**Background**

Drivers at rock-crawling competitions build, run and repair their own 1/10-scale radio-controlled cars. They need a rolling chassis for a crawler with a motor on each axle, complete with gears, suspension and wheels. The driver adds motors, motor pinions, servo, radio and battery. Drivers pay for whatever breaks, usually between two runs and with hand tools.

**Goals**

- Give 3 N m at each axle from a motor with 0.1 N m at stall, and keep pulling when one wheel hangs in the air.
- Steer at least 40° each way with a 2 N m servo.
- Let each axle drop at least 40 mm from rest.
- Keep 45 mm clear under the belly and gearboxes. At rest, nothing stands above the tyres.
- Take a 50 N knock on any tyre without lasting damage.
- Allow a broken wheel shaft to be changed without opening a gearbox.

**Constraints**

- 150 cars a year.
- At most 510 mm long and 310 mm wide with the wheels straight.
- At most 2.1 kg without the driver's equipment.
- It carries a 2 N battery and 5 N of controllers and radio.
- Motors: 28 mm outrunners with M3 holes in two pairs, 16 and 19 mm apart.
- Servo: standard size, four holes 48 x 10 mm apart.
- Wheels: standard 12 mm drive hexagon; bought 2.2 inch tyres, 146 x 45 mm in front and 142 x 43 mm behind, changed without glue.
- Sand, mud and splashed water.
- Works cost of at most 1,500 euros, bought parts included.

The designer's answer:

**What the rocks ask for**

With the driver's equipment the car weighs about 27 N. At 3 N m an axle pushes with 3/0.073 = 41 N, so grip sets the limit on a climb. When one wheel hangs and the other is wedged, one shaft carries all 3 N m. A 50 N side knock at the ground puts 50 x 0.073 = 3.65 N m into a wheel's bearings. These two cases size most of the running gear.

The length limit, less the tyres' radii, allows a wheelbase of about 366 mm. I take 317.5, because a longer one lets the belly hang up between rocks. The front track is 229 mm and the rear 212.

**Thirty-five to one over 45 mm of air**

Two spur stages would each need about 5.9:1. With a 12-tooth pinion of module 0.8, the last wheel has 71 teeth and a 29 mm tip radius. With running room and a wall it leaves about 39 mm below, so it fails. Three stages do it: 14 to 52 teeth, 12 to 41 and 12 to 33, or 34.9:1. At 96% a mesh, 0.1 N m becomes 3.1 N m.

The last mesh carries 3/0.0132 = 227 N. Over 5.5 mm of common face at module 0.8, with a form factor of about 0.3, that is 172 MPa, which suits case-hardened 16MnCr5. Both axles use the same gears, which doubles the batch and halves the driver's spares. Only the fold differs: the front train lies rearward and rises by 10°, the rear one stands upright.

A differential would let the hanging wheel spin and leave the other almost no torque. I make the output gear one piece with a solid spool, and a 4 mm square hole drives both half shafts. Their 3.9 mm squares see 3000/(0.208 x 3.9³) = 243 MPa in shear, so they are hardened 42CrMo4.

The housings are milled from 6061. A die-casting tool can't be repaid at 150 a year, and the bearing seats need machining anyway. The front motor bolts up by its 19 mm holes and the rear one by its 16 mm holes. The front spur lies deep in its box, so that motor needs a pinion with a long boss.

**Front wheels that turn 45° and still drive**

The kingpins lean back 25° and stand 87 mm from the middle. A universal joint sits on each kingpin axis: a slotted ball, a barrel and a cross pin inside a cup. A constant-velocity joint would run more smoothly but has more small parts to break. The price is that at 45° the stub's torque peaks at 3/cos 45° = 4.2 N m.

The knuckle's two bearings have centres 11.5 mm apart, so the side knock loads each with 3650/11.5 = 317 N. The 5 x 13 x 4 size bears 430 N at rest. With 25 mm steering arms, 2 N m is 80 N in the drag link when the wheels are straight. The drag link is 57.5 mm long, so that a 24 mm servo horn reaches both locks.

**Axles that drop, a body that stays down**

A sideways rod of 100 mm would pull the axle over by 40²/(2 x 100) = 8 mm as it drops 40. Four links per axle avoid that: the upper pair converges at the gearbox and holds the axle sideways, while the lower pair spreads from the skid to the tubes. The upper links also react the drive torque: 3 N m over about 43 mm of height is 70 N behind.

If the shocks sat at half stroke, the 133 mm roof would rise by some 22 mm and stand above the tyres. So they rest shut, at 77.6 mm between eyes, and open to 100. A light spring of about 0.15 N/mm under the piston draws each one in. At full stroke it pulls only 3.4 N, or 6.8 N for the pair, so an axle heavier than that still falls; it has to be weighed. All four shocks are alike.

The straight links and the tie rod are titanium grade 2, since they mainly push and pull. The lower links are bent, to pass gearbox, shock and tyre. I estimate up to 640 MPa in a bend under the knock, over twice what grade 2 bears. They become stainless 420, hardened and tempered, and that weight sits low.

**A frame the driver can unbolt**

A moulded tub with, say, a 15,000 euro tool adds 100 euros to each car in the first year, and one crack scraps it. I use flat plates: two lower ones of 2.5 mm, 45 mm apart, and two cab plates of 2 mm outside them, held by seven hexagon braces. Carbon laminate would be lighter but dearer. The mass limit doesn't require it, so they are routed from 7075 sheet. Each upper link's inner ball sits between a lower plate and a cab plate, so its bolt is held at both ends.

The skid takes the rocks. It is printed in PETG on its side, so its layers run along the rock, and it holds four 10 g tungsten plates. Roof, hood, cheeks and tray are printed as well, without tooling. Axle tubes, hubs, knuckles and link mounts are 7075, turned or milled.

Tyres, rod ends, bearings and screws are bought. The beads are clamped by screwed rings, so tyres change without glue. Each tyre holds three die-cut foam layers.

**Building it and mending it**

The skid, lower links and lower plates go together first. Each side then gets its upper links, rear shock, cab plate and front shock, and the roof goes in before the second cab plate. Each gearbox is filled from its open side, closed, and given its tubes. The axles are bolted to the links, and steering and wheels follow. The driver's leads are tied along the upper links.

For a rear shaft, the wheel, hexagon and screwed bearing cap come off and the shaft pulls out with its bearing. In front, the steering rods and two kingpin screws are undone, and knuckle and shaft come away together. A broken end left in the spool is pushed out from the other side, once that shaft is out too. Neither job opens a gearbox.

**Check against the brief**

- Torque: to be tested. The calculated 3.1 N m is only 3% over the target, before the drag of the bearings' seals. The front joint at full lock needs a test too.
- Drive with one wheel hanging: met by the solid spool.
- Steering: met, 45° each way against 40. The horn turns about 47° for it. With all 27 N on the front tyres and a friction of 1, turning them takes 27 x 0.041 = 1.1 N m of the servo's 2.
- Axle drop: estimated at 45 mm in front and 51 behind, to be tested.
- Clearance: met, 54 mm under the skid and about 53 under the rear gearbox, against 45.
- Height at rest: met, 133 mm against the rear tyres' 142.
- 50 N knock: to be tested. If the clamped hexagon gave no help, a wheel shaft would see about 990 MPa at its pin hole (3650/3.7), above the usual 900 MPa yield of 42CrMo4. The pin must shrink from 2 to 1.5 mm, which gives about 630.
- Shaft change: met.
- Size: met, 462 x 274 mm within 510 x 310.
- Mass: estimated at 1.75 to 1.9 kg, to be weighed.
- Payload: met. 2 N at the tray's edge gives about 3 MPa, and the 5 N on the skid, between the plates, no more; PETG bears over 20 even across its layers.
- Motor, servo, wheel and tyre fits: met, with M3 holes 19 and 16 mm apart, servo holes 48 x 10 and a 12 mm hexagon. The bead seat stretches the tyres' beads by 7%, to clear the ring screws.
- Dirt: sealed bearings and close faces without gaskets, to be tested.
- Cost: not costed; the milled and turned parts must be quoted before release. Shared gears and shocks, aluminium sheet, printed panels and bought tyres serve it.

Space round the front wheels is the tightest trade-off. At full lock I estimate 0.2 mm between tyre and lower link, and 0.5 mm between gearbox and link in a full twist. With lock and twist together, the soft tyre brushes the shock. That stays open: the knuckles' stop lugs must grow, to end the lock nearer 40°, or the shocks move inward, and all three gaps be worked out again with tolerances.

design.py (build123d, millimetres) builds the pieces and their assembly, and ends with product, the parts list, where each made piece names the folder of its shop programs. Its other words: bodies: what moves as one, the first standing still; joins: how the copies of a body hold; joints: a tree, each at 0 in the pose drawn; stops: copies that meet at the end of a range; loops: pins that close a linkage; couples: gears, screws, belts and cables; rolls: how it runs on the floor; springs: their two ends; order: each copy with the way it comes from, and how far; show: about six seconds of the product at work; along: threaded on before the wire is fixed; carries: the load of its use; yearly: how many are made in a year; spec: the ratings, loads, sizes and flows of such a product; drives: what moves each axis. Part 1 of 3:

FILE: design.py
"""Motor-on-axle competition rock crawler, 1/10 scale, as a roller: the owner adds motors, pinions, servo and radio."""
from math import acos, asin, atan2, ceil, cos, degrees, dist, hypot, pi, radians, sin, sqrt, tan

from build123d import *

# The nose points to -y and the vehicle's left is +x. Side profiles are (y, z) or (y, z, corner radius).
# A turned piece is a list of lands (diameter, from, to); a gap between two lands is a cone.


def polar(centre, radius, angle):
    return (centre[0] + radius * cos(radians(angle)), centre[1] + radius * sin(radians(angle)))


# ---------------------------------------------------------------- stance
WHEELBASE = 317.5
FRONT_AXLE_Z, REAR_AXLE_Z = 73, 71
FRONT_TRACK, REAR_TRACK = 229, 212
HOUSING_TILT = 10  # the front gearbox rises toward the rear
CASTER = 25
LOCK = 45
KINGPIN_X = 87

# ---------------------------------------------------------------- fits and standard parts
EDGE = 0.3  # lead-in chamfer
PLAY = 0.05
PRESS = 0.03
CLEAR = {2: 2.2, 2.5: 2.7, 3: 3.2, 4: 4.2}
PITCH, FINE_PITCH = {2: 0.4, 2.5: 0.45, 3: 0.5, 4: 0.7}, 0.5
TAP_LEAD = 0.8  # a fine thread ends in a plain pilot this long, so that it stays clear of the tap's last turns
BUTTON_HEAD = {2.5: (4.7, 1.4, 1.5), 3: (5.7, 1.65, 2)}  # ISO 7380: diameter, height, key
CAP_HEAD = {2: (3.8, 2, 1.5), 2.5: (4.5, 2.5, 2)}  # ISO 4762
FLAT_HEAD = {3: (6, 1.3, 2)}  # ultra-low head
SET_SCREW = {2.5: (1.3, 1.2, 1.5), 3: (1.5, 2, 2)}  # ISO 4026: key, depth of the socket, point
NUT = {2: (4, 1.6, 1.6), 3: (5.5, 2.4, 4), 4: (7, 3.2, 5)}  # across flats, hexagon, height in all
WASHER = (3.2, 7, 0.5)  # ISO 7089 M3: bore, outside, thickness
THIN_NUT_H, PIN_D, DOWEL_D, DOWEL_HOLE, GLUE_GAP = 1.5, 2, 2.5, 2.48, 0.02
GEAR_BEARING, SPOOL_BEARING, AXLE_BEARING = (3, 8, 3), (8, 12, 3.5), (5, 11, 4)  # bore, outside, width
COUNTER_BEARING = (6, 10, 3)  # beside the last pinion, which leans on it with 210 N at stall
KNUCKLE_BEARING = (5, 13, 4)  # bears 430 N at rest; a 50 N side knock on the tyre gives it 320
KINGPIN_BEARING, KINGPIN_FLANGE, KINGPIN_SCREW = (3, 10, 4), (11.5, 1), (3, 8)
RING_WALL, SEAL_RECESS, BALL_ROW = 0.7, 0.2, (0.3, 1)
SEAT_GRIP, SLIP = 0.01, 0.01  # outer rings are fast in their seats; every shaft slides through its inner rings, so nothing is pressed across the balls
SPOOL_SEAT, AXLE_SEAT, KNUCKLE_SEAT, KINGPIN_SEAT = (size[1] - SEAT_GRIP for size in (SPOOL_BEARING, AXLE_BEARING, KNUCKLE_BEARING, KINGPIN_BEARING))

# ---------------------------------------------------------------- rod ends
EYE_D, EYE_T, EYE_ROUND, SOCKET_T = 9.2, 3.4, 0.9, 1.8
BALL_D, BALL_NECK, BALL_L, SKID_BALL_L = 5.8, 4, 7, 6
BALL_FOOT = (5, 0.8, 0.25)  # a long ball's necks flare to feet, which take its bolt's bending: diameter, height, rim
END_L, SHOCK_EYE_L, END_THREAD_FROM = 16.5, 12, 5.5
END_NECK = (4.8, 8)  # the neck swells to the shank between these
END_SHANK = {3: 5.2, 4: 6.6}
LINK_THREAD_L, THREAD_RUN_OUT = 9, 1
END_KINK = (5.5, 20)  # an angled rod end bends here, by so many degrees
STEERING_EYE = (11, 3, 0.4)  # the steering's rod ends have a flat, square-shouldered eye: diameter, thickness, round
STEERING_SHANK, STEERING_END_L, STEERING_THREAD_FROM = (6.8, 5, 6.5), 18, 8.5  # diameter, from, where the eye's shoulders end
STEERING_FLATS = (5.2, 13)  # the shank is flattened toward the eye: to this thickness, from here

# ---------------------------------------------------------------- chassis
LOWER_T, CAB_T, CAB_HOLE_D = 2.5, 2, 3.4
SKID_W = 33
LOWER_X = SKID_W / 2 + SKID_BALL_L  # inner face of the lower plates
SPLAY = 1.7  # the cab plates spread toward the tail
FRONT_SHOCK_TOP, REAR_SHOCK_TOP = (82.5, 112.3), (239.6, 104.3)
NOSE_BRACE, HOOD_BRACE, TAIL_BRACE = (92, 104.5), (167, 94.5), (213, 103)
ROOF_BRACES = ((142.5, 128.4), (201, 119.6))
UPPER_PIVOTS = ((135.5, 84.5), (170, 81.5))
LOWER_PIVOTS = ((126, 63), (180, 63))
SPARE_SHOCK_HOLES = ((234.6, 104), (229.6, 103.7))
RIB_R, RIB_PITCH = 3.8, 3.7
RIBS = [(FRONT_SHOCK_TOP[0] + k * RIB_PITCH, FRONT_SHOCK_TOP[1]) for k in range(3)]
LOWER_TIP = 78.5
LOWER_OUTLINE = [(LOWER_TIP, 108.3, 2), (LOWER_TIP, 116.3, 1.5), (94, 115.3, 30), (110, 110.5, 40), (138, 99.6, 50), (176, 99.6, 60),
                 (216.6, 107.2, 3), (216.6, 99.4, 3), (202, 99, 20), (174, 92, 5), (174, 71, 4), (184.2, 67, 3), (184.2, 58.5, 4),
                 (121.8, 58.5, 4), (121.8, 67, 3), (131.5, 71, 4), (131.5, 93, 5), (102, 100.3, 30), (88, 100.3, 5)]
LOWER_WINDOW = [(141, 68, 4), (164.5, 68, 4), (164.5, 89, 4), (141, 92, 4)]
CAB_OUTLINE = [(63, 108, 1), (63, 112, 1), (97, 110.3, 2), (141, 133, 8), (172, 130.3, 150), (203, 123.8, 40), (268.5, 109, 1.2),
               (268, 106, 1.2), (243.4, 109.4, 2), (243.4, 100.3, 3.5), (212, 99.2, 40), (188, 91.5, 25), (174.5, 77, 4), (131, 80.3, 6),
               (104, 100, 15), (88, 100.3, 5), (80, 107.5, 5)]
CAB_WINDOWS = [[(106, 110.3, 1.2), (138, 126.3, 1.2), (131.5, 103.5, 2)],
               [(135.3, 103, 1.5), (141.8, 124.6, 2), (171, 125.8, 100), (199, 118, 1.2), (181, 102, 2)],
               [(186, 97.8, 1.2), (203, 114.5, 1.2), (209.5, 104, 1.2)],
               [(207.5, 117.5, 1.2), (232, 112, 1.2), (232, 108, 1.2), (213.5, 107.3, 1.5)],
               [(107, 103.5, 1.2), (130, 97, 1.5), (130, 86, 1.5)]]
BRACE_AF, BRACE_THREAD_L, BRACE_PLAY, BOSS_R = 5, 11, 0.3, 4
PANEL_T, ROOF_GAP = 1.6, 0.2
ROOF_TOP = [(131.8, 128.2), (141.8, 132.5), (172, 130), (204, 123.4)]  # lip, break, crown, rear edge
HOOD_TOP = [(91, 113), (108, 110.3), (122, 105), (145, 99.4), (169, 98.6)]
NOSE_TIP, NOSE_UNDER, NOSE_RIDGE = 63.5, 110.3, 115.3
HOOD_LIP_TOP, HOOD_LIP_RISE = 113.5, 3  # the lip rises to the cheeks' ridge over this width
CHEEK_FACET = (26.8, 48)  # falls from the ridge to the cab plate: from this x, at so many degrees
CHEEK_GAP = 0.1
ARCH_Y, ARCH_R, ARCH_LAND = 71, 48, 0.6  # one arc hollows hood and cheeks in plan; above its land it is bevelled at 45 degrees
SKID_R, SKID_DROP, SKID_RAMP = 4.3, 9, 9
SLEEVE_D = 5
SLEEVE_SEAT = SLEEVE_D - 0.06  # the rear sleeve is pressed in and holds the skid between the rod ends; the front one pushes out for the ballast
BALLAST = (21, 26, 1)  # four tungsten plates of 10 g
SPACER_D, SHIM_D, SHIM_L, SHOCK_SPACER_L = 6, 4.4, 1, 4.5
SPIGOT_HOLE = SLEEVE_D + 2 * PLAY


def cab_x(y):
    """Inner face of the left cab plate."""
    return LOWER_X + LOWER_T + BALL_L + PLAY + (y - UPPER_PIVOTS[0][0]) * tan(radians(SPLAY))


BRACE_L = {"Chassis brace": 2 * LOWER_X, "Front roof brace": round(2 * cab_x(ROOF_BRACES[0][0]) - 0.1, 1),
           "Rear roof brace": round(2 * cab_x(ROOF_BRACES[1][0]) - 0.1, 1), "Shock brace": round(2 * (cab_x(REAR_SHOCK_TOP[0]) - BALL_L - SHIM_L) - 0.1, 1)}
TAIL_SPACER_L = round(cab_x(TAIL_BRACE[0]) - LOWER_X - LOWER_T - PLAY, 1)
# a front shock's spacer has a spigot that passes through cab plate and cheek and is clamped on the lower plate
SHOCK_SPIGOT_L = round(cab_x(FRONT_SHOCK_TOP[0]) + CAB_T + 2 * PLAY - LOWER_X - LOWER_T, 1)
SPACERS = {"Shock spacer": [(SLEEVE_D, 0, SHOCK_SPIGOT_L), (SPACER_D, SHOCK_SPIGOT_L, SHOCK_SPIGOT_L + SHOCK_SPACER_L)],
           "Tail spacer": [(SPACER_D, 0, TAIL_SPACER_L)], "Ball shim": [(SHIM_D, 0, SHIM_L)]}
SPACER_EDGE = 0.1

# ---------------------------------------------------------------- gears, the same in both axles
# module, teeth, profile shift, from, to: measured from the gearbox's right face
SPUR, INPUT_PINION = (0.5, 52, 0, 4.5, 7.5), (0.6, 12, 0.3, 7.5, 12.4)
COUNTER_WHEEL, COUNTER_PINION = (0.6, 41, -0.3, 8, 12), (0.8, 12, 0.3, 12, 18)
OUTPUT_GEAR = (0.8, 33, -0.3, 12.5, 18)
MOTOR_PINION_TEETH = 14  # gives 34.9 : 1
PRESSURE_ANGLE, BACKLASH = 20, 0.05
WALL, CASE_W = 4, 18.5
SPUR_SEAT, WHEEL_SEAT, SHOULDER, SPOOL_D = 5, 6, 1, 9.4
SQUARE, SQUARE_END_L, SQUARE_PILOT = 4, 11, 4.1


def tip_d(gear):
    return gear[0] * (gear[1] + 2 + 2 * gear[2])


def centres(a, b):
    return a[0] * (a[1] + b[1]) / 2


def journals(near, lands, far):
    """A shaft that fills the case, with a journal for the bearing in the near wall and one for that in the far wall."""
    return [(near[0] - SLIP, WALL - near[2], WALL + PLAY), *lands, (far[0] - SLIP, CASE_W - PLAY, CASE_W + far[2])]


def gear_shaft(seat_d, wheel, pinion, far):
    """The wheel's seat is knurled."""
    return journals(GEAR_BEARING, [(GEAR_BEARING[0] + SHOULDER, WALL + PLAY, wheel[3]), (seat_d + PRESS, wheel[3], pinion[3]), (tip_d(pinion), pinion[3], pinion[4]),
                                   (far[0] + SHOULDER, pinion[4], CASE_W - PLAY)], far)


INPUT_SHAFT = gear_shaft(SPUR_SEAT, SPUR, INPUT_PINION, GEAR_BEARING)
COUNTERSHAFT = gear_shaft(WHEEL_SEAT, COUNTER_WHEEL, COUNTER_PINION, COUNTER_BEARING)
SPOOL_NEAR = COUNTER_WHEEL[3] - 0.5  # the spool's near bearing lies close beside the counter wheel, which keeps the front box's nose narrow
SPOOL = [(SPOOL_BEARING[0] - SLIP, SPOOL_NEAR - SPOOL_BEARING[2], SPOOL_NEAR + PLAY), (SPOOL_D, SPOOL_NEAR + PLAY, OUTPUT_GEAR[3] - 0.5), (SPOOL_D + 1, OUTPUT_GEAR[3], OUTPUT_GEAR[3]),
         (tip_d(OUTPUT_GEAR), *OUTPUT_GEAR[3:]), (SPOOL_D, OUTPUT_GEAR[4], CASE_W - PLAY), (SPOOL_BEARING[0] - SLIP, CASE_W - PLAY, CASE_W + SPOOL_BEARING[2])]

# ---------------------------------------------------------------- gear cases: (rearward, up) from the axle
AXLE = (0, 0)
GEAR_ROOM = 0.8
GEAR_SEAT, COUNTER_SEAT = ((size[1] + GLUE_GAP, size[2], size[1] - 2) for size in (GEAR_BEARING, COUNTER_BEARING))  # bore, depth, hole behind it
NEAR_SEATS, FAR_SEATS = (GEAR_SEAT, GEAR_SEAT), (COUNTER_SEAT, GEAR_SEAT)  # of countershaft and input shaft, in the right wall and in the left
SPIGOT_D, FLANGE_PCR, FLANGE_SCREWS = 15, 10.5, {"Front": (60, 180, 300), "Rear": (20, 140, 260)}
CASE_THREAD_L, DOWEL_L, DOWEL_DEPTH, CASE_BOSS_R, CASE_FILLET = 7.5, 6, 4, 2.8, 3.1


def gear_train(counter, input_, motor):
    """Centres of the countershaft, the input shaft and the motor, each at its angle from the one before."""
    a = polar(AXLE, centres(OUTPUT_GEAR, COUNTER_PINION), counter)
    b = polar(a, centres(COUNTER_WHEEL, INPUT_PINION), input_)
    return a, b, polar(b, SPUR[0] * (SPUR[1] + MOTOR_PINION_TEETH) / 2, motor)


FRONT_FOLD, REAR_FOLD = (0, 22, -14), (85, 165, 218)
FRONT_TRAIN, REAR_TRAIN = gear_train(*FRONT_FOLD), gear_train(*REAR_FOLD)
FRONT_CASE_X, REAR_CASE_X, BOX_W = -38.5, 15, CASE_W + WALL
FRONT_CASE_R, MOTOR_RING_R = 16.6, 15
FRONT_BEVEL, REAR_BEVEL = 0.6, 1.5  # round the back of each case
BOX = (20.5, 44.5, 22)  # the flat-topped block over the spur: from, to, top
FRONT_MOTOR = (14, 19, 7)  # 28 mm outrunner face: pilot bore, which passes a long-boss pinion; screw spacing; radius of the pinion's room
# the front cover steps in toward the nose: (from, outer face) over the spur and under the tube's flange, then the face over the output gear
CAP_STEP, FLANGE_STEP, NOSE_STEP = (12.5, 0), (FLANGE_PCR / 2, 6), 9.5
CAP_SEAM, NOSE_SEAM, SEAM_STEP = 2.5, 11, 18  # case and cover part at these two depths, behind and before this step
RING_BEVEL = (2, -85, 90)  # round the cover's motor end only, so that the block stands out as a cap: size, from and to these angles
SCALLOP = ((15.3, 16.6), 5, 14)  # in the case's back, between nose and block: centre, radius, floor
SEAT_BOSS_R, SHAFT_ROOM_R = 5.3, 4.5  # inside the cover
POST_SCREWS = [(23.2, 19.3), (42, 19.4)]
FRONT_BOSS = polar(AXLE, 17, 128)
CAP_SCREWS, STEP_SCREW = [(32, -11.8), polar(FRONT_TRAIN[2], 10.5, 40)], (9.5, -13.9)
FRONT_DOWELS = [((8.6, 14.3), NOSE_SEAM), (polar(FRONT_TRAIN[2], 11, -60), CAP_SEAM)]  # each with its seam
TRAY_SCREWS, TRAY_THREAD_L = [(15.2, 7.5), (15.2, 13.5)], 5
REAR_CASE_R, REAR_MOTOR_R, MOTOR_PLATE_T = 16.3, 13, 8.5
REAR_MOTOR = (10, 16, 7)  # 28 mm outrunner face, by its closer pair of holes
MOTOR_HEAD_R = 3.3  # the heads of the motor's screws lie in pockets under the cover
HOOD_R, BAY, BAY_GAP = 8.6, (174, 180), 0.3  # the cover steps down over the pinion between these angles, seen from input shaft and axle
REAR_COVER_T, COUNTER_BOSS_R, INPUT_BOSS_R = 2, 6.5, 5.5
REAR_COVER_SCREWS = [polar(REAR_TRAIN[1], 17, 150), polar(REAR_TRAIN[1], 17, 62), (15.3, 8.2), polar(AXLE, 17, 245)]
REAR_DOWELS = [polar(AXLE, 16.8, 200), polar(AXLE, 16.8, -25)]
TOWER_SCREWS = [(-4.5, 29.5), (5, 26)]
POST_W, POST_BASE_T, POST_BASE_FROM = 5, 3.5, 16.3
POST_SPAN, POST_TOP = (26, 42.2), 37.7
POST_HOLES = [(29.5, 34.3), (38.7, 34.3)]
TOWER_EYE, TOWER_T, TOWER_SHIM_T, TOWER_R = (-13.2, 42.3), 3, 2.5, 4
TOWER_WEB, TOWER_POCKET = (-12, 34), (6, 2)  # the bolt's head is sunk
TRAY_OUTLINE = [(-63, 0.5, 3), (-17, 0.5, 3), (-17, 20, 1), (FRONT_CASE_X - 0.5, 20, 0.5), (FRONT_CASE_X - 0.5, 27, 0.5), (-63, 27, 3)]  # (x, rearward)
TRAY_TOP, TRAY_T = 21, 2
TRAY_BEVEL = (3, 1)  # under the rear edge, where the shock rises at full droop
TRAY_WEB = (12, 20, 4.3, 4)  # from, to, bottom, thickness

# ---------------------------------------------------------------- axle tubes and what they carry
TUBE_BORE, COLLAR_D, FLAT = 5.5, 16.5, 5.5
FLANGE_R, LOBE_R = 10.5, 2.8
FRONT_TUBE_D, FRONT_COLLAR = 13, (56.5, 66)
REAR_TUBE_D, REAR_COLLAR, REAR_NOSE_D, REAR_END = 12, (71.5, 81.5), 14, 87.3
REAR_SEAT, NOSE_END = REAR_END - AXLE_BEARING[2], REAR_END - TAP_LEAD  # the bearing stands proud of the nose, and a screwed cap clamps it
RETAINER_D, RETAINER_AF, RETAINER_LIP, RETAINER_FLATS_L = 16, 15, (9, 1), 2.5  # thread, lip and spanner flats
RETAINER_OUTSIDE = [(RETAINER_D, REAR_COLLAR[1] + 0.3, REAR_END + RETAINER_LIP[1])]
RETAINER_INSIDE = [(REAR_NOSE_D, RETAINER_OUTSIDE[0][1], NOSE_END), (REAR_NOSE_D - FINE_PITCH, NOSE_END, REAR_END), (RETAINER_LIP[0], REAR_END, RETAINER_OUTSIDE[0][2])]
MOUNT_L, MOUNT_EAR_T, MOUNT_PAD_T, MOUNT_PAD_W, MOUNT_EYE_R = 14.5, 4, 2.5, 14, 3.6
MOUNT_BOSS = (4.8, 1)  # stands off each ball
MOUNT_EYE = (14, 7.5)  # out from the axle, to each side
MOUNT_SCREW = (11, 4.2)  # along from the ear's inner face, to each side
FRONT_MOUNT, REAR_MOUNT = (49.5, 5), (65, 153)  # x of the ear's inner face, direction from the rear
BRACKET_SEAT, BRACKET_TOP, BRACKET_ARM_T, BRACKET_W = 6, 11.7, 3, 6.8
BRACKET_POCKET, BRACKET_SLOT = (5, 2.6), (3.2, 0.7, 5)  # for the screws' heads: diameter, depth; between them: width, depth, from each screw
BRACKET_SCREWS = [-3.3 + 15.3 * k for k in range(4)]
BRACKET_FLAT_END = BRACKET_SCREWS[-1] + BRACKET_W
SERVO_HOLES = [(-4.3 + 48 * i, 10.5 + 10 * k) for i in (0, 1) for k in (0, 1)]  # standard servo, 48 x 10
SERVO_FLAT = (5.1, (-1.3, 40.7))  # behind the tube, for the servo's 40 x 20 case: from the axle, span
SERVO_BOSS_R, SERVO_WAIST, SERVO_ARM_W = 2.9, 2.6, 4.4

# ---------------------------------------------------------------- steering: x outward from the kingpin, y rearward, z up the kingpin
HUB_BACK, HUB_MOUTH, HUB_LIP = FRONT_COLLAR[1] - KINGPIN_X, -7.5, 1
HUB_D, HUB_GAP, HUB_EAR = 18, 13, 10.7
HUB_EAR_W, HUB_EAR_FROM, HUB_FILLET = 9, -12.5, 1.6
HUB_BOSS = (4.4, 0.3)  # bears on the kingpin bearing's inner ring only
HUB_SPARE = (2, 36)  # spare holes to pin the hub at another caster: diameter, degrees to each side of the screws
HUB_SCREW_X, HUB_SCREW_SEAT, HUB_SCREW_ROOM, HUB_LIP_BORE = -17.2, 6.9, 5, 9
KNUCKLE = (7.5, 23, 19)  # inner face, outer face, width
STOP_LAND = (6.5, 10)  # at full lock a lug behind the inner wheel's knuckle lies on the hub's mouth, from and to so far behind the axle
LUG_H, LUG_INSIDE, LUG_RAMP = 10, 7.7, (14, 6)  # the lug's back runs into the knuckle: at this x, with this radius
PLATE_Z = HUB_EAR + KINGPIN_FLANGE[1]
PLATE_COLUMNS, PLATE_ROW, SPARE_ROW, SPARE_SINK = (10, 17), 7, 11.6, 4.2
PLATE_SCREWS, SPARE_HOLES = ([(x, way * y) for x in PLATE_COLUMNS for way in (-1, 1)] for y in (PLATE_ROW, SPARE_ROW))
ARM_T, ARM_L, ARM_R, ARM_ROOT = 3, 25, 3.8, 8
ARM_CORNER, ARM_HEEL, ARM_TIP, ARM_SCALLOP = (-4.4, 14.3), (-5.5, 10.5, 2), (-8, 7), (-6.6, 0, 12)
BRASS_T, BRASS_NOSE_R, BRASS_SWEEP, BRASS_W = 3, 8.5, (8, 4), 25
JOINT_BALL_D, JOINT_BALL_TIP, JOINT_NECK_D, JOINT_SLOT, JOINT_SWING = 9, 3.1, 4.5, 3, 46
BARREL_D, BARREL_L, CUP_D, CUP_BORE, CUP_RIM, CUP_DEPTH = 4, 7.8, 12.5, 9.2, -2.4, 5
JOINT_PIN_L, JOINT_PIN_HOLE, CUP_MOUTH = 12, DOWEL_D + 2 * PLAY, 1.15
PIN_LOCK = (2.5, 3)  # a set screw in the barrel locks the cross pin; it is reached through the cup's second pair of holes
PIN_LOCK_THREAD_L = BARREL_L / 2 + 0.5
SHAFT_D, SHAFT_COLLAR = AXLE_BEARING[0] - SLIP, (6.4, 1)  # a collar meets the inner ring only
TUBE_END = KINGPIN_X + HUB_MOUTH - HUB_LIP - AXLE_BEARING[2]

# x of the flange's face, side, flange thickness, spigot length
TUBES = {"Front left tube": (FRONT_CASE_X + BOX_W, 1, 6, WALL), "Front right tube": (FRONT_CASE_X + FLANGE_STEP[1], -1, 3.5, SPOOL_NEAR - FLANGE_STEP[1]),
         "Rear left tube": (REAR_CASE_X + BOX_W, 1, 2, WALL), "Rear right tube": (REAR_CASE_X, -1, 6, SPOOL_NEAR)}


def tube_lands(name):
    """Outside and inside of an axle tube; z is the distance from the vehicle's middle."""
    x, side, flange, spigot = TUBES[name]
    face = x * side
    depth = face - spigot + SPOOL_BEARING[2]
    outside = [(SPIGOT_D - PLAY / 2, face - spigot, face), (2 * (FLANGE_PCR + LOBE_R), face, face + flange)]
    inside = [(SPOOL_SEAT, face - spigot, depth), (SPOOL_BEARING[1] - 1.5, depth, depth + 0.5)]
    if name.startswith("Front"):
        outside += [(FRONT_TUBE_D, face + flange, FRONT_COLLAR[0]), (COLLAR_D, *FRONT_COLLAR), (AXLE_SEAT - PLAY / 2, FRONT_COLLAR[1], TUBE_END)]
        inside += [(TUBE_BORE, depth + 0.5, TUBE_END - 0.5), (AXLE_BEARING[1] - 3, TUBE_END - 0.5, TUBE_END)]
    else:
        recess = REAR_SEAT - SHAFT_COLLAR[1] - 0.5
        outside += [(REAR_TUBE_D, face + flange, REAR_COLLAR[0]), (COLLAR_D, *REAR_COLLAR), (REAR_NOSE_D - 0.7, REAR_COLLAR[1], REAR_COLLAR[1] + 1), (REAR_NOSE_D, REAR_COLLAR[1] + 1, NOSE_END - TAP_LEAD),
                    (REAR_NOSE_D - 0.6, NOSE_END - TAP_LEAD, NOSE_END)]
        inside += [(TUBE_BORE, depth + 0.5, recess), (AXLE_BEARING[1] - 3, recess, REAR_SEAT), (AXLE_SEAT, REAR_SEAT, NOSE_END)]
    return outside, inside


# ---------------------------------------------------------------- wheels: z outward from the tyre's middle
RIM_W, RIM_BORE, BEAD_D, BEAD_GAP = 19, 52, 60, 1.8
RIM_D, BEAD_GROOVE = 68, (2.5, 2)  # the bead is locked in a groove in each shoulder of the rim: width, depth
RING_D, RING_BORE, RING_T, RING_PCR, RING_HOLES, RING_SCREWS, RING_POCKET = 64, 50.5, 3, 28, 18, 6, (4, 1.8)
WEB = (5.5, 8)
HEX_AF, HEX_CORNERS, HEX_DEPTH, HEX_BOSS_D, HEX_NECK = 12, 13.3, 5, 18, (SHAFT_COLLAR[0], RETAINER_LIP[1] + 0.4)  # 12 mm wheel hexagon
WINDOW_D, WINDOW_PCR, WINDOWS = 12, 17.5, 6
WHEEL_THREAD_L, WHEEL_PIN_AT, WHEEL_PIN_L, PIN_HOLE, HEX_FLATS_L = 8.5, 3.2, 10, PIN_D + PLAY, 5.3
SHOULDER_Z = RIM_W / 2 - BEAD_GAP
RIM_OUTSIDE = [(BEAD_D, -RIM_W / 2, -SHOULDER_Z), (RIM_D, -SHOULDER_Z, SHOULDER_Z), (BEAD_D, SHOULDER_Z, RIM_W / 2)]
RIM_INSIDE = [(RIM_BORE, -RIM_W / 2, WEB[0]), (CLEAR[4], *WEB), (RIM_BORE, WEB[1], RIM_W / 2)]
FRONT_HEX_X, REAR_HEX_X = FRONT_TRACK / 2 + WEB[0], REAR_TRACK / 2 + WEB[0]
HEX_L = {"Front wheel hex": FRONT_HEX_X - KINGPIN_X - KNUCKLE[1] - PLAY, "Rear wheel hex": REAR_HEX_X - REAR_END - PLAY}
CASING, BEAD_RIB, BEAD_SQUEEZE, BEAD_STRETCH, LUG_DRAFT = 1.5, 2.2, 0.4, 0.6, 12
FOAM_T, FOAM_STRETCH, FOAM_WALL = 10, 1, (98, 131)  # an insert of three layers
# bought 2.2 inch crawler tyres, each one moulding; the 55.9 bead is drawn as it lies, stretched by 7% over the seat, which has to clear the ring's screws
# casing: its radius, then the arcs (radius, degrees) of crown, shoulder and sidewall; lug: across, along, high;
# lugs: their distances from the crown in two rows; stagger: the rows by which one side is set on against the other
FRONT_TYRE = dict(radius=71.7, arcs=((62, 13), (11, 70), (30, 52)), lug=(5, 2.5, 1.3), rows=80, lugs=((2.9, 11.8, 20.6), (7.3, 16.2)), stagger=1)
REAR_TYRE = dict(radius=69.2, arcs=((70, 13), (7, 65), (32, 55)), lug=(3.9, 2, 1.8), rows=72, lugs=((0, 7.8, 15.6), (3.9, 11.7)), stagger=0)


def wheel_end(hex_face):
    """The lands of a shaft beyond its wheel hexagon's face."""
    return [(4, hex_face - 1.2, hex_face + WHEEL_THREAD_L)]


def shaft_start(case_x, side):
    """A half shaft reaches nearly to the middle of the spool."""
    return (case_x + (SPOOL[0][1] + SPOOL[-1][2]) / 2) * side + 1


STUB_HEX = FRONT_HEX_X - KINGPIN_X
STUB_OUTSIDE = [(CUP_D, CUP_RIM, CUP_DEPTH + 0.4), (SHAFT_COLLAR[0], KNUCKLE[0] - 0.5, KNUCKLE[0] - PLAY), (SHAFT_D, KNUCKLE[0] - PLAY, STUB_HEX - 1.2), *wheel_end(STUB_HEX)]
STUB_INSIDE = [(CUP_BORE + 2 * CUP_MOUTH, CUP_RIM, CUP_RIM), (CUP_BORE, CUP_RIM + CUP_MOUTH, CUP_DEPTH)]
FRONT_SHAFT_FROM = {"Front left shaft": shaft_start(FRONT_CASE_X, 1) - KINGPIN_X, "Front right shaft": shaft_start(FRONT_CASE_X, -1) - KINGPIN_X}
REAR_SHAFT_FROM = {"Rear left shaft": shaft_start(REAR_CASE_X, 1), "Rear right shaft": shaft_start(REAR_CASE_X, -1)}


def front_shaft_lands(name):
    return [(SHAFT_D, FRONT_SHAFT_FROM[name], HUB_MOUTH - 0.5), (JOINT_NECK_D, HUB_MOUTH + 1, -sqrt(JOINT_BALL_D**2 - JOINT_NECK_D**2) / 2)]


def rear_shaft_lands(name):
    """The bearing lies between the collar and the wheel's hexagon."""
    collar = REAR_SEAT - SHAFT_COLLAR[1], REAR_SEAT - PLAY
    return [(AXLE_BEARING[0], REAR_SHAFT_FROM[name], collar[0]), (SHAFT_COLLAR[0], *collar), (SHAFT_D, collar[1], REAR_HEX_X - 1.2), *wheel_end(REAR_HEX_X)]


def hex_lands(name):
    return [(HEX_NECK[0], -HEX_L[name], HEX_NECK[1] - HEX_L[name]), (HEX_CORNERS, HEX_NECK[1] - HEX_L[name], 0)], [(AXLE_BEARING[0] + PLAY, -HEX_L[name], 0)]


# ---------------------------------------------------------------- shocks: z from the cap's eye; shaft, cup and piston from the shaft's eye
# set for droop: the springs draw them shut. The oil, and the air over it that takes up the shaft's volume, aren't drawn
SHOCK_SHUT, SHOCK_OPEN = 77.6, 100  # all four alike
SHOCK_SHAFT_D, SHOCK_BORE, CAP_THREAD, GLAND_THREAD = 3, 8, 10, 7
CAP_FLOOR, CAP_END, BODY_FROM, BODY_STEP, BODY_END = 16, 22, 16.8, 50, 57.5
CAP_STUD = (3, 10)  # of steel, in a thread right through the cap's neck
BORE_END, SEAL_POCKET = 49.7, (5.6, 50.7, 54)
CAP_OUTSIDE = [(5.6, SHOCK_EYE_L, 14), (12.6, 15.4, CAP_END)]
CAP_INSIDE = [(CAP_STUD[0], SHOCK_EYE_L, CAP_FLOOR), (CAP_THREAD - FINE_PITCH, CAP_FLOOR, BODY_FROM), (CAP_THREAD, BODY_FROM, CAP_END)]
BODY_OUTSIDE = [(CAP_THREAD - 0.6, BODY_FROM, BODY_FROM + TAP_LEAD), (CAP_THREAD, BODY_FROM + TAP_LEAD, CAP_END - 1), (CAP_THREAD - 0.7, CAP_END - 1, CAP_END),
                (11, CAP_END, BODY_STEP), (9.4, BODY_STEP, BODY_END)]
BODY_INSIDE = [(SHOCK_BORE, BODY_FROM, BORE_END), (SHOCK_SHAFT_D + 0.1, BORE_END, SEAL_POCKET[1]), SEAL_POCKET,
               (GLAND_THREAD - FINE_PITCH, SEAL_POCKET[2], SEAL_POCKET[2] + TAP_LEAD), (GLAND_THREAD, SEAL_POCKET[2] + TAP_LEAD, BODY_END)]
GLAND_OUTSIDE = [(GLAND_THREAD - 0.8, SEAL_POCKET[2], SEAL_POCKET[2] + 2 * TAP_LEAD), (GLAND_THREAD, SEAL_POCKET[2] + 2 * TAP_LEAD, BODY_END)]
GLAND_INSIDE, GLAND_SLOT = [(SHOCK_SHAFT_D + 0.1, SEAL_POCKET[2], BODY_END)], (1, 0.7)
CUP_FROM, CUP_FLOOR = 11.5, SHOCK_SHUT - BODY_END
CUP_OUTSIDE = [(12, CUP_FROM, CUP_FROM + 0.8), (9.4, CUP_FROM + 0.8, CUP_FLOOR)]
CUP_INSIDE = [(7.5, CUP_FROM, END_L), (SHOCK_SHAFT_D, END_L, CUP_FLOOR)]
PISTON_AT, PISTON_T, BLEED_D, BLEED_PCR = 57.1, 1.4, 1, 2.7
PISTON_SLEEVE = (4.2, SHOCK_OPEN - BORE_END, PISTON_AT)  # meets the bore's floor at full stroke
SHOCK_SHAFT = [(SHOCK_SHAFT_D, END_L - LINK_THREAD_L, PISTON_AT), (2, PISTON_AT, PISTON_AT + PISTON_T + NUT[2][2] + PITCH[2])]
PISTON_OUTSIDE = [PISTON_SLEEVE, (SHOCK_BORE - 0.1, PISTON_AT, PISTON_AT + PISTON_T)]
PISTON_INSIDE = [(SHOCK_SHAFT_D + PLAY, *PISTON_SLEEVE[1:]), (2 + PLAY, PISTON_AT, PISTON_AT + PISTON_T)]
SHAFT_SEAL = (3, 1.5)  # O-ring: bore, cord
CAP_GASKET = (9.4, 1)  # a disc, which shuts the stud's hole too: diameter, thickness; squeezed by a fifth
SPRING_D, SPRING_WIRE, SPRING_FREE, SPRING_COILS = 7.5, 0.45, 30, 8  # under the piston
SPRING_L = round(PISTON_AT + BORE_END - SHOCK_SHUT - 0.1, 1)

# ---------------------------------------------------------------- frames and the left side's ball centres
SIDE = Plane.YZ.location  # lays a side profile across the vehicle
FRONT_HUB, REAR_HUB = Pos(0, 0, FRONT_AXLE_Z), Pos(0, WHEELBASE, REAR_AXLE_Z)
HOUSING = FRONT_HUB * Rot(HOUSING_TILT, 0, 0)
STEERING = FRONT_HUB * Rot(-CASTER, 0, 0)


def at(frame, *point):
    return (frame * Pos(*point)).position


def mirrored(point, side):
    return Vector(side * point.X, point.Y, point.Z)


def mount_ball(hub, mount, x, upper):
    return at(hub * Rot(mount[1], 0, 0), x, MOUNT_EYE[0], MOUNT_EYE[1] * (1 if upper == (mount[1] < 90) else -1))


def kinked(bend, ball_):
    """The last corners of a link that ends in an angled rod end, its eye turned closer to square with the bolt."""
    reach, angle = END_KINK
    chord = bend - ball_
    lean = angle - degrees(asin(reach * sin(radians(angle)) / chord.length))
    return [bend, ball_ + chord.normalized().rotate(Axis((0, 0, 0), chord.cross(Vector(1, 0, 0))), lean) * reach, ball_]


FRONT_BALL_X = FRONT_MOUNT[0] + MOUNT_EAR_T + MOUNT_BOSS[1] + BALL_L / 2
REAR_BALL_X = REAR_MOUNT[0] - MOUNT_BOSS[1] - BALL_L / 2
SKID_BALL_X, UPPER_BALL_X = (SKID_W + SKID_BALL_L) / 2, LOWER_X + LOWER_T + BALL_L / 2
FRONT_SHOCK_X = LOWER_X + LOWER_T + SHOCK_SPIGOT_L + SHOCK_SPACER_L + BALL_L / 2
ARM_ABOVE, ARM_BELOW = PLATE_Z + ARM_T + BALL_L / 2, PLATE_Z - BALL_L / 2
DRAG_BALL, DRAG_TOWARD = at(STEERING, KINGPIN_X, -ARM_L, ARM_ABOVE), at(STEERING, 44, 3.5, 27)
DRAG_L = 57.5  # so that a standard servo's 24 horn reaches both locks well short of dead centre
DRAG_LEAD = 27  # the turn from where it hangs to where the horn holds it
ROD_D, FRONT_LOWER_D, BEND_R = {3: 3.2, 4: 4.8}, 4, 25  # rod diameters by the threads on their ends; the front lower links are slimmer
# from ball to ball, with the bends between
LINKS = {
    "Front upper link": [Vector(UPPER_BALL_X, *UPPER_PIVOTS[0]), at(HOUSING, (POST_W + BALL_L) / 2, *POST_HOLES[0])],
    "Rear upper link": [Vector(UPPER_BALL_X + SHIM_L, *UPPER_PIVOTS[1]), at(REAR_HUB, BALL_L / 2, *TOWER_EYE)],
    # it bows out under the shock, to pass between the gearbox in a twist and the tyre at full lock
    "Front left lower link": [Vector(SKID_BALL_X, *LOWER_PIVOTS[0]), Vector(21, 97, 66), Vector(48, 57, 88), mount_ball(FRONT_HUB, FRONT_MOUNT, FRONT_BALL_X, False)],
    "Rear lower link": [Vector(SKID_BALL_X, *LOWER_PIVOTS[1]), *kinked(Vector(27, 254, 79), mount_ball(REAR_HUB, REAR_MOUNT, REAR_BALL_X, False))],
    "Tie rod": [at(STEERING, *p) for p in ((KINGPIN_X, -ARM_L, ARM_BELOW), (57, -ARM_L - 1, ARM_BELOW), (-41, -ARM_L + 2.5, ARM_ABOVE + 1), (-KINGPIN_X, -ARM_L, ARM_ABOVE))],
    "Drag link": [DRAG_BALL, DRAG_BALL + (DRAG_TOWARD - DRAG_BALL).normalized() * DRAG_L],
}
LINKS["Front right lower link"] = [mirrored(p, -1) for p in LINKS["Front left lower link"]]
SHOCKS = {  # the cap's eye, the shaft's eye
    "Front": (mount_ball(FRONT_HUB, FRONT_MOUNT, FRONT_BALL_X, True), Vector(FRONT_SHOCK_X, *FRONT_SHOCK_TOP)),
    "Rear": (Vector((BRACE_L["Shock brace"] + BALL_L) / 2, *REAR_SHOCK_TOP), mount_ball(REAR_HUB, REAR_MOUNT, REAR_BALL_X, True)),
}
SHOCK_TRAVEL = {end: [length - (a - b).length for length in (SHOCK_SHUT, SHOCK_OPEN)] for end, (a, b) in SHOCKS.items()}


def rod_thread(name):
    return 3 if "upper" in name else 4


def rod_d(name):
    return FRONT_LOWER_D if name.startswith("Front") and "lower" in name else ROD_D[rod_thread(name)]


def link_plane(points):
    """The plane in which a link is bent, with x along its first leg."""
    first = points[1] - points[0]
    return Plane(points[0], x_dir=first, z_dir=first.cross(points[2] - points[1] if len(points) > 2 else Vector(0, 0, 1)))


def rod_corners(name):
    """The rod's ends, inside the rod ends, and its bends."""
    points = list(LINKS[name])
    depth = [(STEERING_END_L if name in ("Tie rod", "Drag link") else END_L) - LINK_THREAD_L] * 2
    if name == "Rear lower link":
        points.pop()
        depth[1] -= END_KINK[0]
    for end, inner in ((0, 1), (-1, -2)):
        points[end] = points[end] + (points[inner] - points[end]).normalized() * depth[end]
    return points


def rod_path(name):
    """The same in the link's own frame."""
    return [link_plane(LINKS[name]).to_local_coords(p) for p in rod_corners(name)]


def rod_lands(name):
    """A straight rod along z, from its first ball."""
    start, end = (p.X for p in rod_path(name))
    shoulders = start + LINK_THREAD_L, end - LINK_THREAD_L
    return [(rod_thread(name), start, shoulders[0]), (rod_d(name), *shoulders), (rod_thread(name), shoulders[1], end)]


# ================================================================ sketches and features
UP = (Align.CENTER, Align.CENTER, Align.MIN)
DOWN = (Align.CENTER, Align.CENTER, Align.MAX)


def rounded(corners):
    """A face through (x, y) or (x, y, corner radius)."""
    face = Face(Wire.make_polygon([(c[0], c[1], 0) for c in corners]))
    for c in corners:
        if len(c) > 2:
            face = face.fillet_2d(c[2], [face.vertices().sort_by_distance((c[0], c[1], 0))[0]])
    return face if face.normal_at().Z > 0 else -face


def across_x(corners):
    """The other half of an outline that is symmetric about x."""
    return [(x, -y, *radius) for x, y, *radius in corners[::-1]]


def discs(centres_, radius):
    return [Face(Wire.make_circle(radius, Plane((*c, 0)))) for c in centres_]


def belt(a, ra, b, rb):
    """Two discs and what lies between their tangents."""
    way, lean = degrees(atan2(b[1] - a[1], b[0] - a[0])), degrees(acos((ra - rb) / dist(a, b)))
    p = [(*polar(c, r, way + turn), 0) for c, r, turn in ((a, ra, lean), (a, ra, 180), (a, ra, -lean), (b, rb, -lean), (b, rb, 0), (b, rb, lean))]
    return Face(Wire([Edge.make_three_point_arc(*p[:3]), Edge.make_line(p[2], p[3]), Edge.make_three_point_arc(*p[3:]), Edge.make_line(p[5], p[0])]))


def blended(faces, radius=0):
    """The faces as one, with its inside corners rounded for the cutter."""
    face = (Sketch() + faces).face()
    corners = []
    for v in face.outer_wire().vertices() if radius else []:
        inside = sum(face.is_inside((*polar((v.X, v.Y), 0.05, a + 3), 0)) for a in range(0, 360, 15))
        if inside > 13:
            corners.append(v)
    return face.fillet_2d(radius, corners) if corners else face


def lobed(lobes, radius):
    """The outline round a ring of discs (centre, radius), counter-clockwise, with a fillet between each and the next."""
    way = lambda a, b: degrees(atan2(b[1] - a[1], b[0] - a[0]))
    fillets, edges = [], []
    for (a, ra), (b, rb) in zip(lobes, lobes[1:] + lobes[:1]):
        lean = degrees(acos(((ra + radius) ** 2 + dist(a, b) ** 2 - (rb + radius) ** 2) / (2 * (ra + radius) * dist(a, b))))
        fillets.append(polar(a, ra + radius, way(a, b) - lean))
    arc = lambda c, r, start, sweep_: Edge.make_three_point_arc(*((*polar(c, r, start + sweep_ * t), 0) for t in (0, 0.5, 1)))
    for k, (c, r) in enumerate(lobes):
        before, after, following = fillets[k - 1], fillets[k], lobes[(k + 1) % len(lobes)][0]
        edges += [arc(c, r, way(c, before), (way(c, after) - way(c, before)) % 360), arc(after, radius, way(after, c), -((way(after, c) - way(after, following)) % 360))]
    return Face(Wire(edges))


def contour(lands, hollow=False, edge=EDGE):
    """The (radius, z) corners of a row of lands, with the edges that stand out chamfered."""
    points, out = [], -1 if hollow else 1
    for k, (d, z0, z1) in enumerate(lands):
        for z, way, other in ((z0, 1, lands[k - 1] if k else None), (z1, -1, lands[k + 1] if k + 1 < len(lands) else None)):
            step = 2 * edge if other is None else out * (d - other[0]) / 2 * (abs(other[1 + (way > 0)] - z) < 1e-6)
            c = min(edge, step / 2, (z1 - z0) / 4) if other is None or step > 0.3 and not hollow else 0
            points += [(d / 2 - out * c, z), (d / 2, z + way * c)][::way]
    return [p for k, p in enumerate(points) if not k or dist(p, points[k - 1]) > 1e-6]


def lathe_section(outside, inside=None, edge=EDGE):
    """Half the section of a turned piece, to be revolved about z."""
    outer = contour(outside, edge=edge)
    first, last = outer[0][1], outer[-1][1]
    inner = contour(inside, True, edge) if inside else [(0, first), (0, last)]
    if inner[0][1] > first + 1e-6:
        inner = [(0, first), (0, inner[0][1]), (inside[0][0] / 2, inner[0][1])] + inner[2:]
    if inner[-1][1] < last - 1e-6:
        inner = inner[:-2] + [(inside[-1][0] / 2, inner[-1][1]), (0, inner[-1][1]), (0, last)]
    return Face(Wire.make_polygon([(r, 0, z) for r, z in outer + inner[::-1]]))


def bore(plane, places, d, depth):
    """Plain holes, down from a plane."""
    with Locations(plane), Locations(*places):
        Cylinder(d / 2, depth, align=DOWN, mode=Mode.SUBTRACT)


def seat(plane, places, d, depth):
    """Holes for a bearing or a spigot, with a lead-in."""
    bore(plane, places, d, depth)
    with Locations(plane), Locations(*places):
        Cone(d / 2, d / 2 + EDGE, EDGE, align=DOWN, mode=Mode.SUBTRACT)


def tap_drill_depth(d, depth):
    return depth + 2 * PITCH[d]


def tapped(plane, places, d, depth):
    """Blind threads, down from a plane, with the tap drill running on below them."""
    bore(plane, places, d, depth)
    bore(plane, places, d - PITCH[d], tap_drill_depth(d, depth))


def level(z):
    return Plane.XY.offset(z)


def under(z):
    """A plane at z that looks down, in which (x, y) are mirrored in y."""
    return Plane((0, 0, z), x_dir=(1, 0, 0), z_dir=(0, 0, -1))


def teeth(gear):
    """An involute gear with a tooth on +x."""
    module, count, shift = gear[:3]
    angle, pitch = radians(PRESSURE_ANGLE), module * count / 2
    base, tip, root = pitch * cos(angle), tip_d(gear) / 2, pitch - module * (1.25 - shift)
    half = lambda r: degrees((module * (pi / 2 + 2 * shift * tan(angle)) - BACKLASH) / (2 * pitch) + tan(angle) - angle - tan(acos(min(base / r, 1))) + acos(min(base / r, 1)))
    foot, edges = max(base, root), []
    for k in range(count):
        p = lambda r, way, tooth=k: (*polar(AXLE, r, 360 * tooth / count + way * half(r)), 0)
        flank = (foot, (foot + tip) / 2, tip)
        edges += [Edge.make_three_point_arc(*(p(r, way) for r in flank)) for way in (-1, 1)]
        edges += [Edge.make_line(p(tip, -1), p(tip, 1)), Edge.make_line(p(root, 1), p(root, -1, k + 1))]
        edges += [Edge.make_line(p(root, way), p(foot, way)) for way in (-1, 1) if foot > root]
    face = Face(Wire(edges))
    return face if face.normal_at().Z > 0 else -face


def slab(face, z0, z1, mode=Mode.ADD):
    """A face in the xy plane, extruded from z0 to z1."""
    extrude(Pos(0, 0, z0) * face, z1 - z0, dir=(0, 0, 1), mode=mode)


def cut_teeth(gear):
    slab(discs([AXLE], tip_d(gear) / 2 + 1)[0] - teeth(gear), gear[3], gear[4], Mode.SUBTRACT)


def hexagon(across, centre=AXLE):
    return rounded([polar(centre, across / sqrt(3), 60 * k) for k in range(6)])


def square(side):
    return rounded([polar(AXLE, side / sqrt(2), 45 + 90 * k) for k in range(4)])


def cross_hole(z, d, way=(1, 0, 0)):
    bore(Plane(Vector(way) * CUP_D + (0, 0, z), z_dir=way), [AXLE], d, 2 * CUP_D)

# ================================================================ chassis
LOWER_HOLES = [FRONT_SHOCK_TOP, NOSE_BRACE, HOOD_BRACE, TAIL_BRACE, *UPPER_PIVOTS, *LOWER_PIVOTS]
CAB_HOLES = [NOSE_BRACE, TAIL_BRACE, REAR_SHOCK_TOP, *SPARE_SHOCK_HOLES, *ROOF_BRACES, *UPPER_PIVOTS]


def splayed(side):
    """The inner face of a cab plate, with the side profile's coordinates on it and z toward +x."""
    y = UPPER_PIVOTS[0][0]
    return Pos(side * cab_x(y), y, 0) * Rot(0, 0, -side * SPLAY) * Pos(0, -y, 0) * SIDE


def make_lower_plate():
    with BuildPart() as plate:
        slab(rounded(LOWER_OUTLINE), 0, LOWER_T)
        slab(rounded(LOWER_WINDOW), 0, LOWER_T, Mode.SUBTRACT)
        bore(level(LOWER_T), LOWER_HOLES, CLEAR[3], LOWER_T)
    return plate.part


def make_cab_plate():
    with BuildPart() as plate:
        slab(blended([rounded(CAB_OUTLINE), *discs(RIBS, RIB_R)]), 0, CAB_T)
        for window in CAB_WINDOWS:
            slab(rounded(window), 0, CAB_T, Mode.SUBTRACT)
        bore(level(CAB_T), CAB_HOLES, CAB_HOLE_D, CAB_T)
        bore(level(CAB_T), [FRONT_SHOCK_TOP], SPIGOT_HOLE, CAB_T)
    return plate.part


def panel(top):
    """A printed skin under a side profile's points, smooth from its second point on."""
    upper, lower = [(y, z, 0) for y, z in top], [(y, z - PANEL_T, 0) for y, z in top]
    runs = [Edge.make_line(*row[:2]) for row in (upper, lower)] + [Edge.make_spline(row[1:]) for row in (upper, lower)]
    face = Face(Wire(runs + [Edge.make_line(upper[k], lower[k]) for k in (0, -1)]))
    return face if face.normal_at().Z > 0 else -face


def make_roof():
    """It lies on its right edge, as it is printed."""
    across = splayed(-1).inverse() * SIDE
    reach = cab_x(ROOF_TOP[-1][0]) + 1
    with BuildPart() as roof:
        profile = blended([panel(ROOF_TOP), *discs(ROOF_BRACES, BOSS_R - 0.2)]) - [hexagon(BRACE_AF + BRACE_PLAY, c) for c in ROOF_BRACES]
        extrude(across * profile, reach, both=True)
        split(bisect_by=Plane.XY, keep=Keep.TOP)
        split(bisect_by=Plane(splayed(-1).inverse() * splayed(1)).offset(-ROOF_GAP), keep=Keep.BOTTOM)
    return roof.part


def nose(frame, section, end):
    """A section (x, z) of the nose, from its tip back to y = end."""
    extrude(frame * Plane.XZ.offset(-NOSE_TIP).location * rounded(section), NOSE_TIP - end)


def arch(frame):
    """The hollow of the nose, with its bevel."""
    with Locations(frame * Pos(0, ARCH_Y - ARCH_R, NOSE_UNDER + ARCH_LAND)):
        Cylinder(ARCH_R, 2 * ARCH_LAND, align=DOWN, mode=Mode.SUBTRACT)
        Cone(ARCH_R, ARCH_R + NOSE_RIDGE - NOSE_UNDER, NOSE_RIDGE - NOSE_UNDER, align=UP, mode=Mode.SUBTRACT)


def make_hood():
    half = [(LOWER_X, NOSE_UNDER), (LOWER_X, NOSE_RIDGE), (LOWER_X - HOOD_LIP_RISE, HOOD_LIP_TOP)]
    with BuildPart() as hood:
        slab(blended([*discs(RIBS, RIB_R), panel(HOOD_TOP), belt(RIBS[2], RIB_R - 1, NOSE_BRACE, BOSS_R), *discs([HOOD_BRACE], BOSS_R)]), -LOWER_X, LOWER_X)
        nose(SIDE.inverse(), half + [(-x, z) for x, z in half[::-1]], RIBS[0][0])
        arch(SIDE.inverse())
        for passage in (FRONT_SHOCK_TOP, NOSE_BRACE, HOOD_BRACE):
            slab(hexagon(BRACE_AF + BRACE_PLAY, passage), -LOWER_X, LOWER_X, Mode.SUBTRACT)
    return hood.part


def make_left_cheek():
    """A faceted wedge between the plates, which reaches round the lower plate's tip and carries the hood's arch on to a point. Its outer face, on which it is printed, lies on top here, at z = 0."""
    frame, inner, (ridge, fall) = splayed(1).inverse(), LOWER_X + LOWER_T + CHEEK_GAP, CHEEK_FACET
    foot = ridge + (NOSE_RIDGE - NOSE_UNDER) / tan(radians(fall))
    wedge = lambda x: [(x, NOSE_UNDER), (foot, NOSE_UNDER), (ridge, NOSE_RIDGE), (x, NOSE_RIDGE)]
    on_plate = frame * Pos(inner, 0, 0) * SIDE
    with BuildPart() as cheek:
        extrude(on_plate * blended([*discs(RIBS, RIB_R), belt(RIBS[2], RIB_R - 1, NOSE_BRACE, BOSS_R)]), BALL_L)
        nose(frame, wedge(inner), RIBS[0][0])
        nose(frame, wedge(LOWER_X + CHEEK_GAP), LOWER_TIP - CHEEK_GAP)
        split(bisect_by=Plane.XY, keep=Keep.BOTTOM)
        arch(frame)
        for place, d in ((NOSE_BRACE, CLEAR[3]), (FRONT_SHOCK_TOP, SPIGOT_HOLE)):
            bore(Plane(on_plate).offset(BALL_L), [place], d + 2 * CHEEK_GAP, BALL_L)
    return cheek.part


def make_right_cheek():
    with BuildPart() as cheek:
        add(mirror(make_left_cheek(), Plane.XY, mode=Mode.PRIVATE))
    return cheek.part


BALLAST_FROM = LOWER_PIVOTS[0][0] + SLEEVE_D / 2 + 0.1


def make_skid():
    (front, z), (rear, _) = LOWER_PIVOTS
    with BuildPart() as skid:
        slab(rounded([(front - SKID_R, z + SKID_R, 3), (front - SKID_R, z - SKID_R, 3), (front - SKID_R + SKID_RAMP, z - SKID_DROP, 10),
                      (rear + SKID_R - SKID_RAMP, z - SKID_DROP, 10), (rear + SKID_R, z - SKID_R, 3), (rear + SKID_R, z + SKID_R, 3)]), -SKID_W / 2, SKID_W / 2)
        bore(level(SKID_W / 2), [(front, z)], SLEEVE_D + 0.2, SKID_W)
        seat(level(SKID_W / 2), [(rear, z)], SLEEVE_SEAT, SKID_W)
        with Locations((BALLAST_FROM + BALLAST[0] + 0.2, z, 0)):  # the front sleeve shuts the ballast in
            Box(2 * BALLAST[0], 4 * BALLAST[2] + 0.3, BALLAST[1] + 0.4, align=(Align.MAX, Align.CENTER, Align.CENTER), mode=Mode.SUBTRACT)
    return skid.part


def tap_both_ends(length):
    tapped(level(length / 2), [AXLE], 3, BRACE_THREAD_L)
    tapped(under(-length / 2), [AXLE], 3, BRACE_THREAD_L)


SLEEVE = [(SLEEVE_D, -SKID_W / 2, SKID_W / 2)]


def make_skid_sleeve():
    with BuildPart() as sleeve:
        revolve(lathe_section(SLEEVE), Axis.Z)
        tap_both_ends(SKID_W)
    return sleeve.part


def brace(name):
    with BuildPart() as part:
        slab(hexagon(BRACE_AF), -BRACE_L[name] / 2, BRACE_L[name] / 2)
        tap_both_ends(BRACE_L[name])
    return part.part


def spacer_lands(name):
    return SPACERS[name], [(CLEAR[3], 0, SPACERS[name][-1][2])]


def turned(outside, inside=None, edge=EDGE):
    with BuildPart() as part:
        revolve(lathe_section(outside, inside, edge), Axis.Z)
    return part.part


def make_chassis_brace():
    return brace("Chassis brace")


def make_front_roof_brace():
    return brace("Front roof brace")


def make_rear_roof_brace():
    return brace("Rear roof brace")


def make_shock_brace():
    return brace("Shock brace")


def make_shock_spacer():
    return turned(*spacer_lands("Shock spacer"), SPACER_EDGE)


def make_tail_spacer():
    return turned(*spacer_lands("Tail spacer"), SPACER_EDGE)


def make_ball_shim():
    return turned(*spacer_lands("Ball shim"), SPACER_EDGE)


# ================================================================ gearboxes
FLANGE_HOLES = {end: [polar(AXLE, FLANGE_PCR, a) for a in angles] for end, angles in FLANGE_SCREWS.items()}


def motor_holes(train, fold, face):
    return [polar(train[2], face[1] / 2, fold[2] + turn) for turn in (90, -90)]


def flange_outline(holes):
    return lobed([lobe for hole in holes for lobe in ((hole, LOBE_R), (AXLE, FLANGE_R))], CASE_FILLET)


def room(centre, gear):
    return discs([centre], tip_d(gear) / 2 + GEAR_ROOM)[0]


def gear_room(train, pinion_room, counter=COUNTER_WHEEL):
    return blended([room(AXLE, OUTPUT_GEAR), room(train[0], counter), room(train[1], SPUR), *discs([train[2]], pinion_room)])


def shaft_seats(wall, places, seats):
    """The gear shafts' bearing seats in a wall's inner face, each with a hole behind it."""
    for place, (d, depth, relief) in zip(places, seats):
        seat(wall, [place], d, depth)
        bore(wall, [place], relief, WALL)


def flipped(places):
    """The same places on a plane that looks down."""
    return [(x, -y) for x, y in places]


def front_outline():
    block = rounded([(BOX[0], 0), (BOX[1], 0), (BOX[1], BOX[2], 1), (BOX[0], BOX[2], 1)])
    waist = (BOX[0] + 2, 0)
    return blended([belt(AXLE, FRONT_CASE_R, waist, FRONT_CASE_R), belt(waist, FRONT_CASE_R, FRONT_TRAIN[2], MOTOR_RING_R), block, *discs([FRONT_BOSS], CASE_BOSS_R)], CASE_FILLET - 1)


def behind(start):
    """The front gearbox's outline from there rearward."""
    reach = 4 * FRONT_CASE_R
    return (front_outline() & rounded([(start, -reach), (reach, -reach), (reach, reach), (start, reach)])).face()


def make_front_case():
    """It opens to the right; the motor and the link post are bolted to its back."""
    centre, radius, floor = SCALLOP
    with BuildPart() as case:
        slab(behind(SEAM_STEP), CAP_SEAM, NOSE_SEAM)
        slab(front_outline(), NOSE_SEAM, BOX_W)
        slab(discs([centre], radius)[0], floor, BOX_W, Mode.SUBTRACT)
        chamfer(case.edges().group_by(Axis.Z)[-1], FRONT_BEVEL)
        slab(gear_room(FRONT_TRAIN, FRONT_MOTOR[2], COUNTER_PINION), CAP_SEAM, CASE_W, Mode.SUBTRACT)
        slab(room(FRONT_TRAIN[0], COUNTER_WHEEL), CAP_SEAM, OUTPUT_GEAR[3], Mode.SUBTRACT)
        shaft_seats(under(CASE_W), flipped(FRONT_TRAIN), FAR_SEATS)
        seat(level(BOX_W), [AXLE], SPIGOT_D, WALL)
        bore(level(BOX_W), FLANGE_HOLES["Front"], 2.5, WALL)
        bore(level(BOX_W), FRONT_TRAIN[2:], FRONT_MOTOR[0], WALL)
        bore(level(BOX_W), motor_holes(FRONT_TRAIN, FRONT_FOLD, FRONT_MOTOR), CLEAR[3], BOX_W)
        tapped(level(BOX_W), POST_SCREWS, 2.5, CASE_THREAD_L)
        tapped(under(CAP_SEAM), flipped(CAP_SCREWS), 2.5, CASE_THREAD_L)
        tapped(under(NOSE_SEAM), flipped([STEP_SCREW, FRONT_BOSS]), 2.5, CASE_THREAD_L)
        bore(level(BOX_W), [FRONT_BOSS], 2.5 - PITCH[2.5], BOX_W)
        for place, seam in FRONT_DOWELS:
            bore(under(seam), flipped([place]), DOWEL_HOLE, DOWEL_DEPTH)
    return case.part


RING_BEVEL_PATH_R, RING_BEVEL_DEPTH = MOTOR_RING_R + 0.5, RING_BEVEL[0] + 0.5  # of the cutter's point


def ring_bevel():
    """The bevel runs out in a cone at each end."""
    (_, start, end), radius, depth = RING_BEVEL, RING_BEVEL_PATH_R, RING_BEVEL_DEPTH
    motor = Pos(*FRONT_TRAIN[2])
    vee = rounded([(radius - depth, 0), (radius + depth, 0), (radius, depth)])
    revolve(motor * Rot(0, 0, start) * Plane.XZ.location * vee, Axis.Z.located(motor), end - start, mode=Mode.SUBTRACT)
    for angle in (start, end):
        with Locations(motor * Rot(0, 0, angle) * Pos(radius, 0, 0)):
            Cone(depth, 0, depth, align=UP, mode=Mode.SUBTRACT)
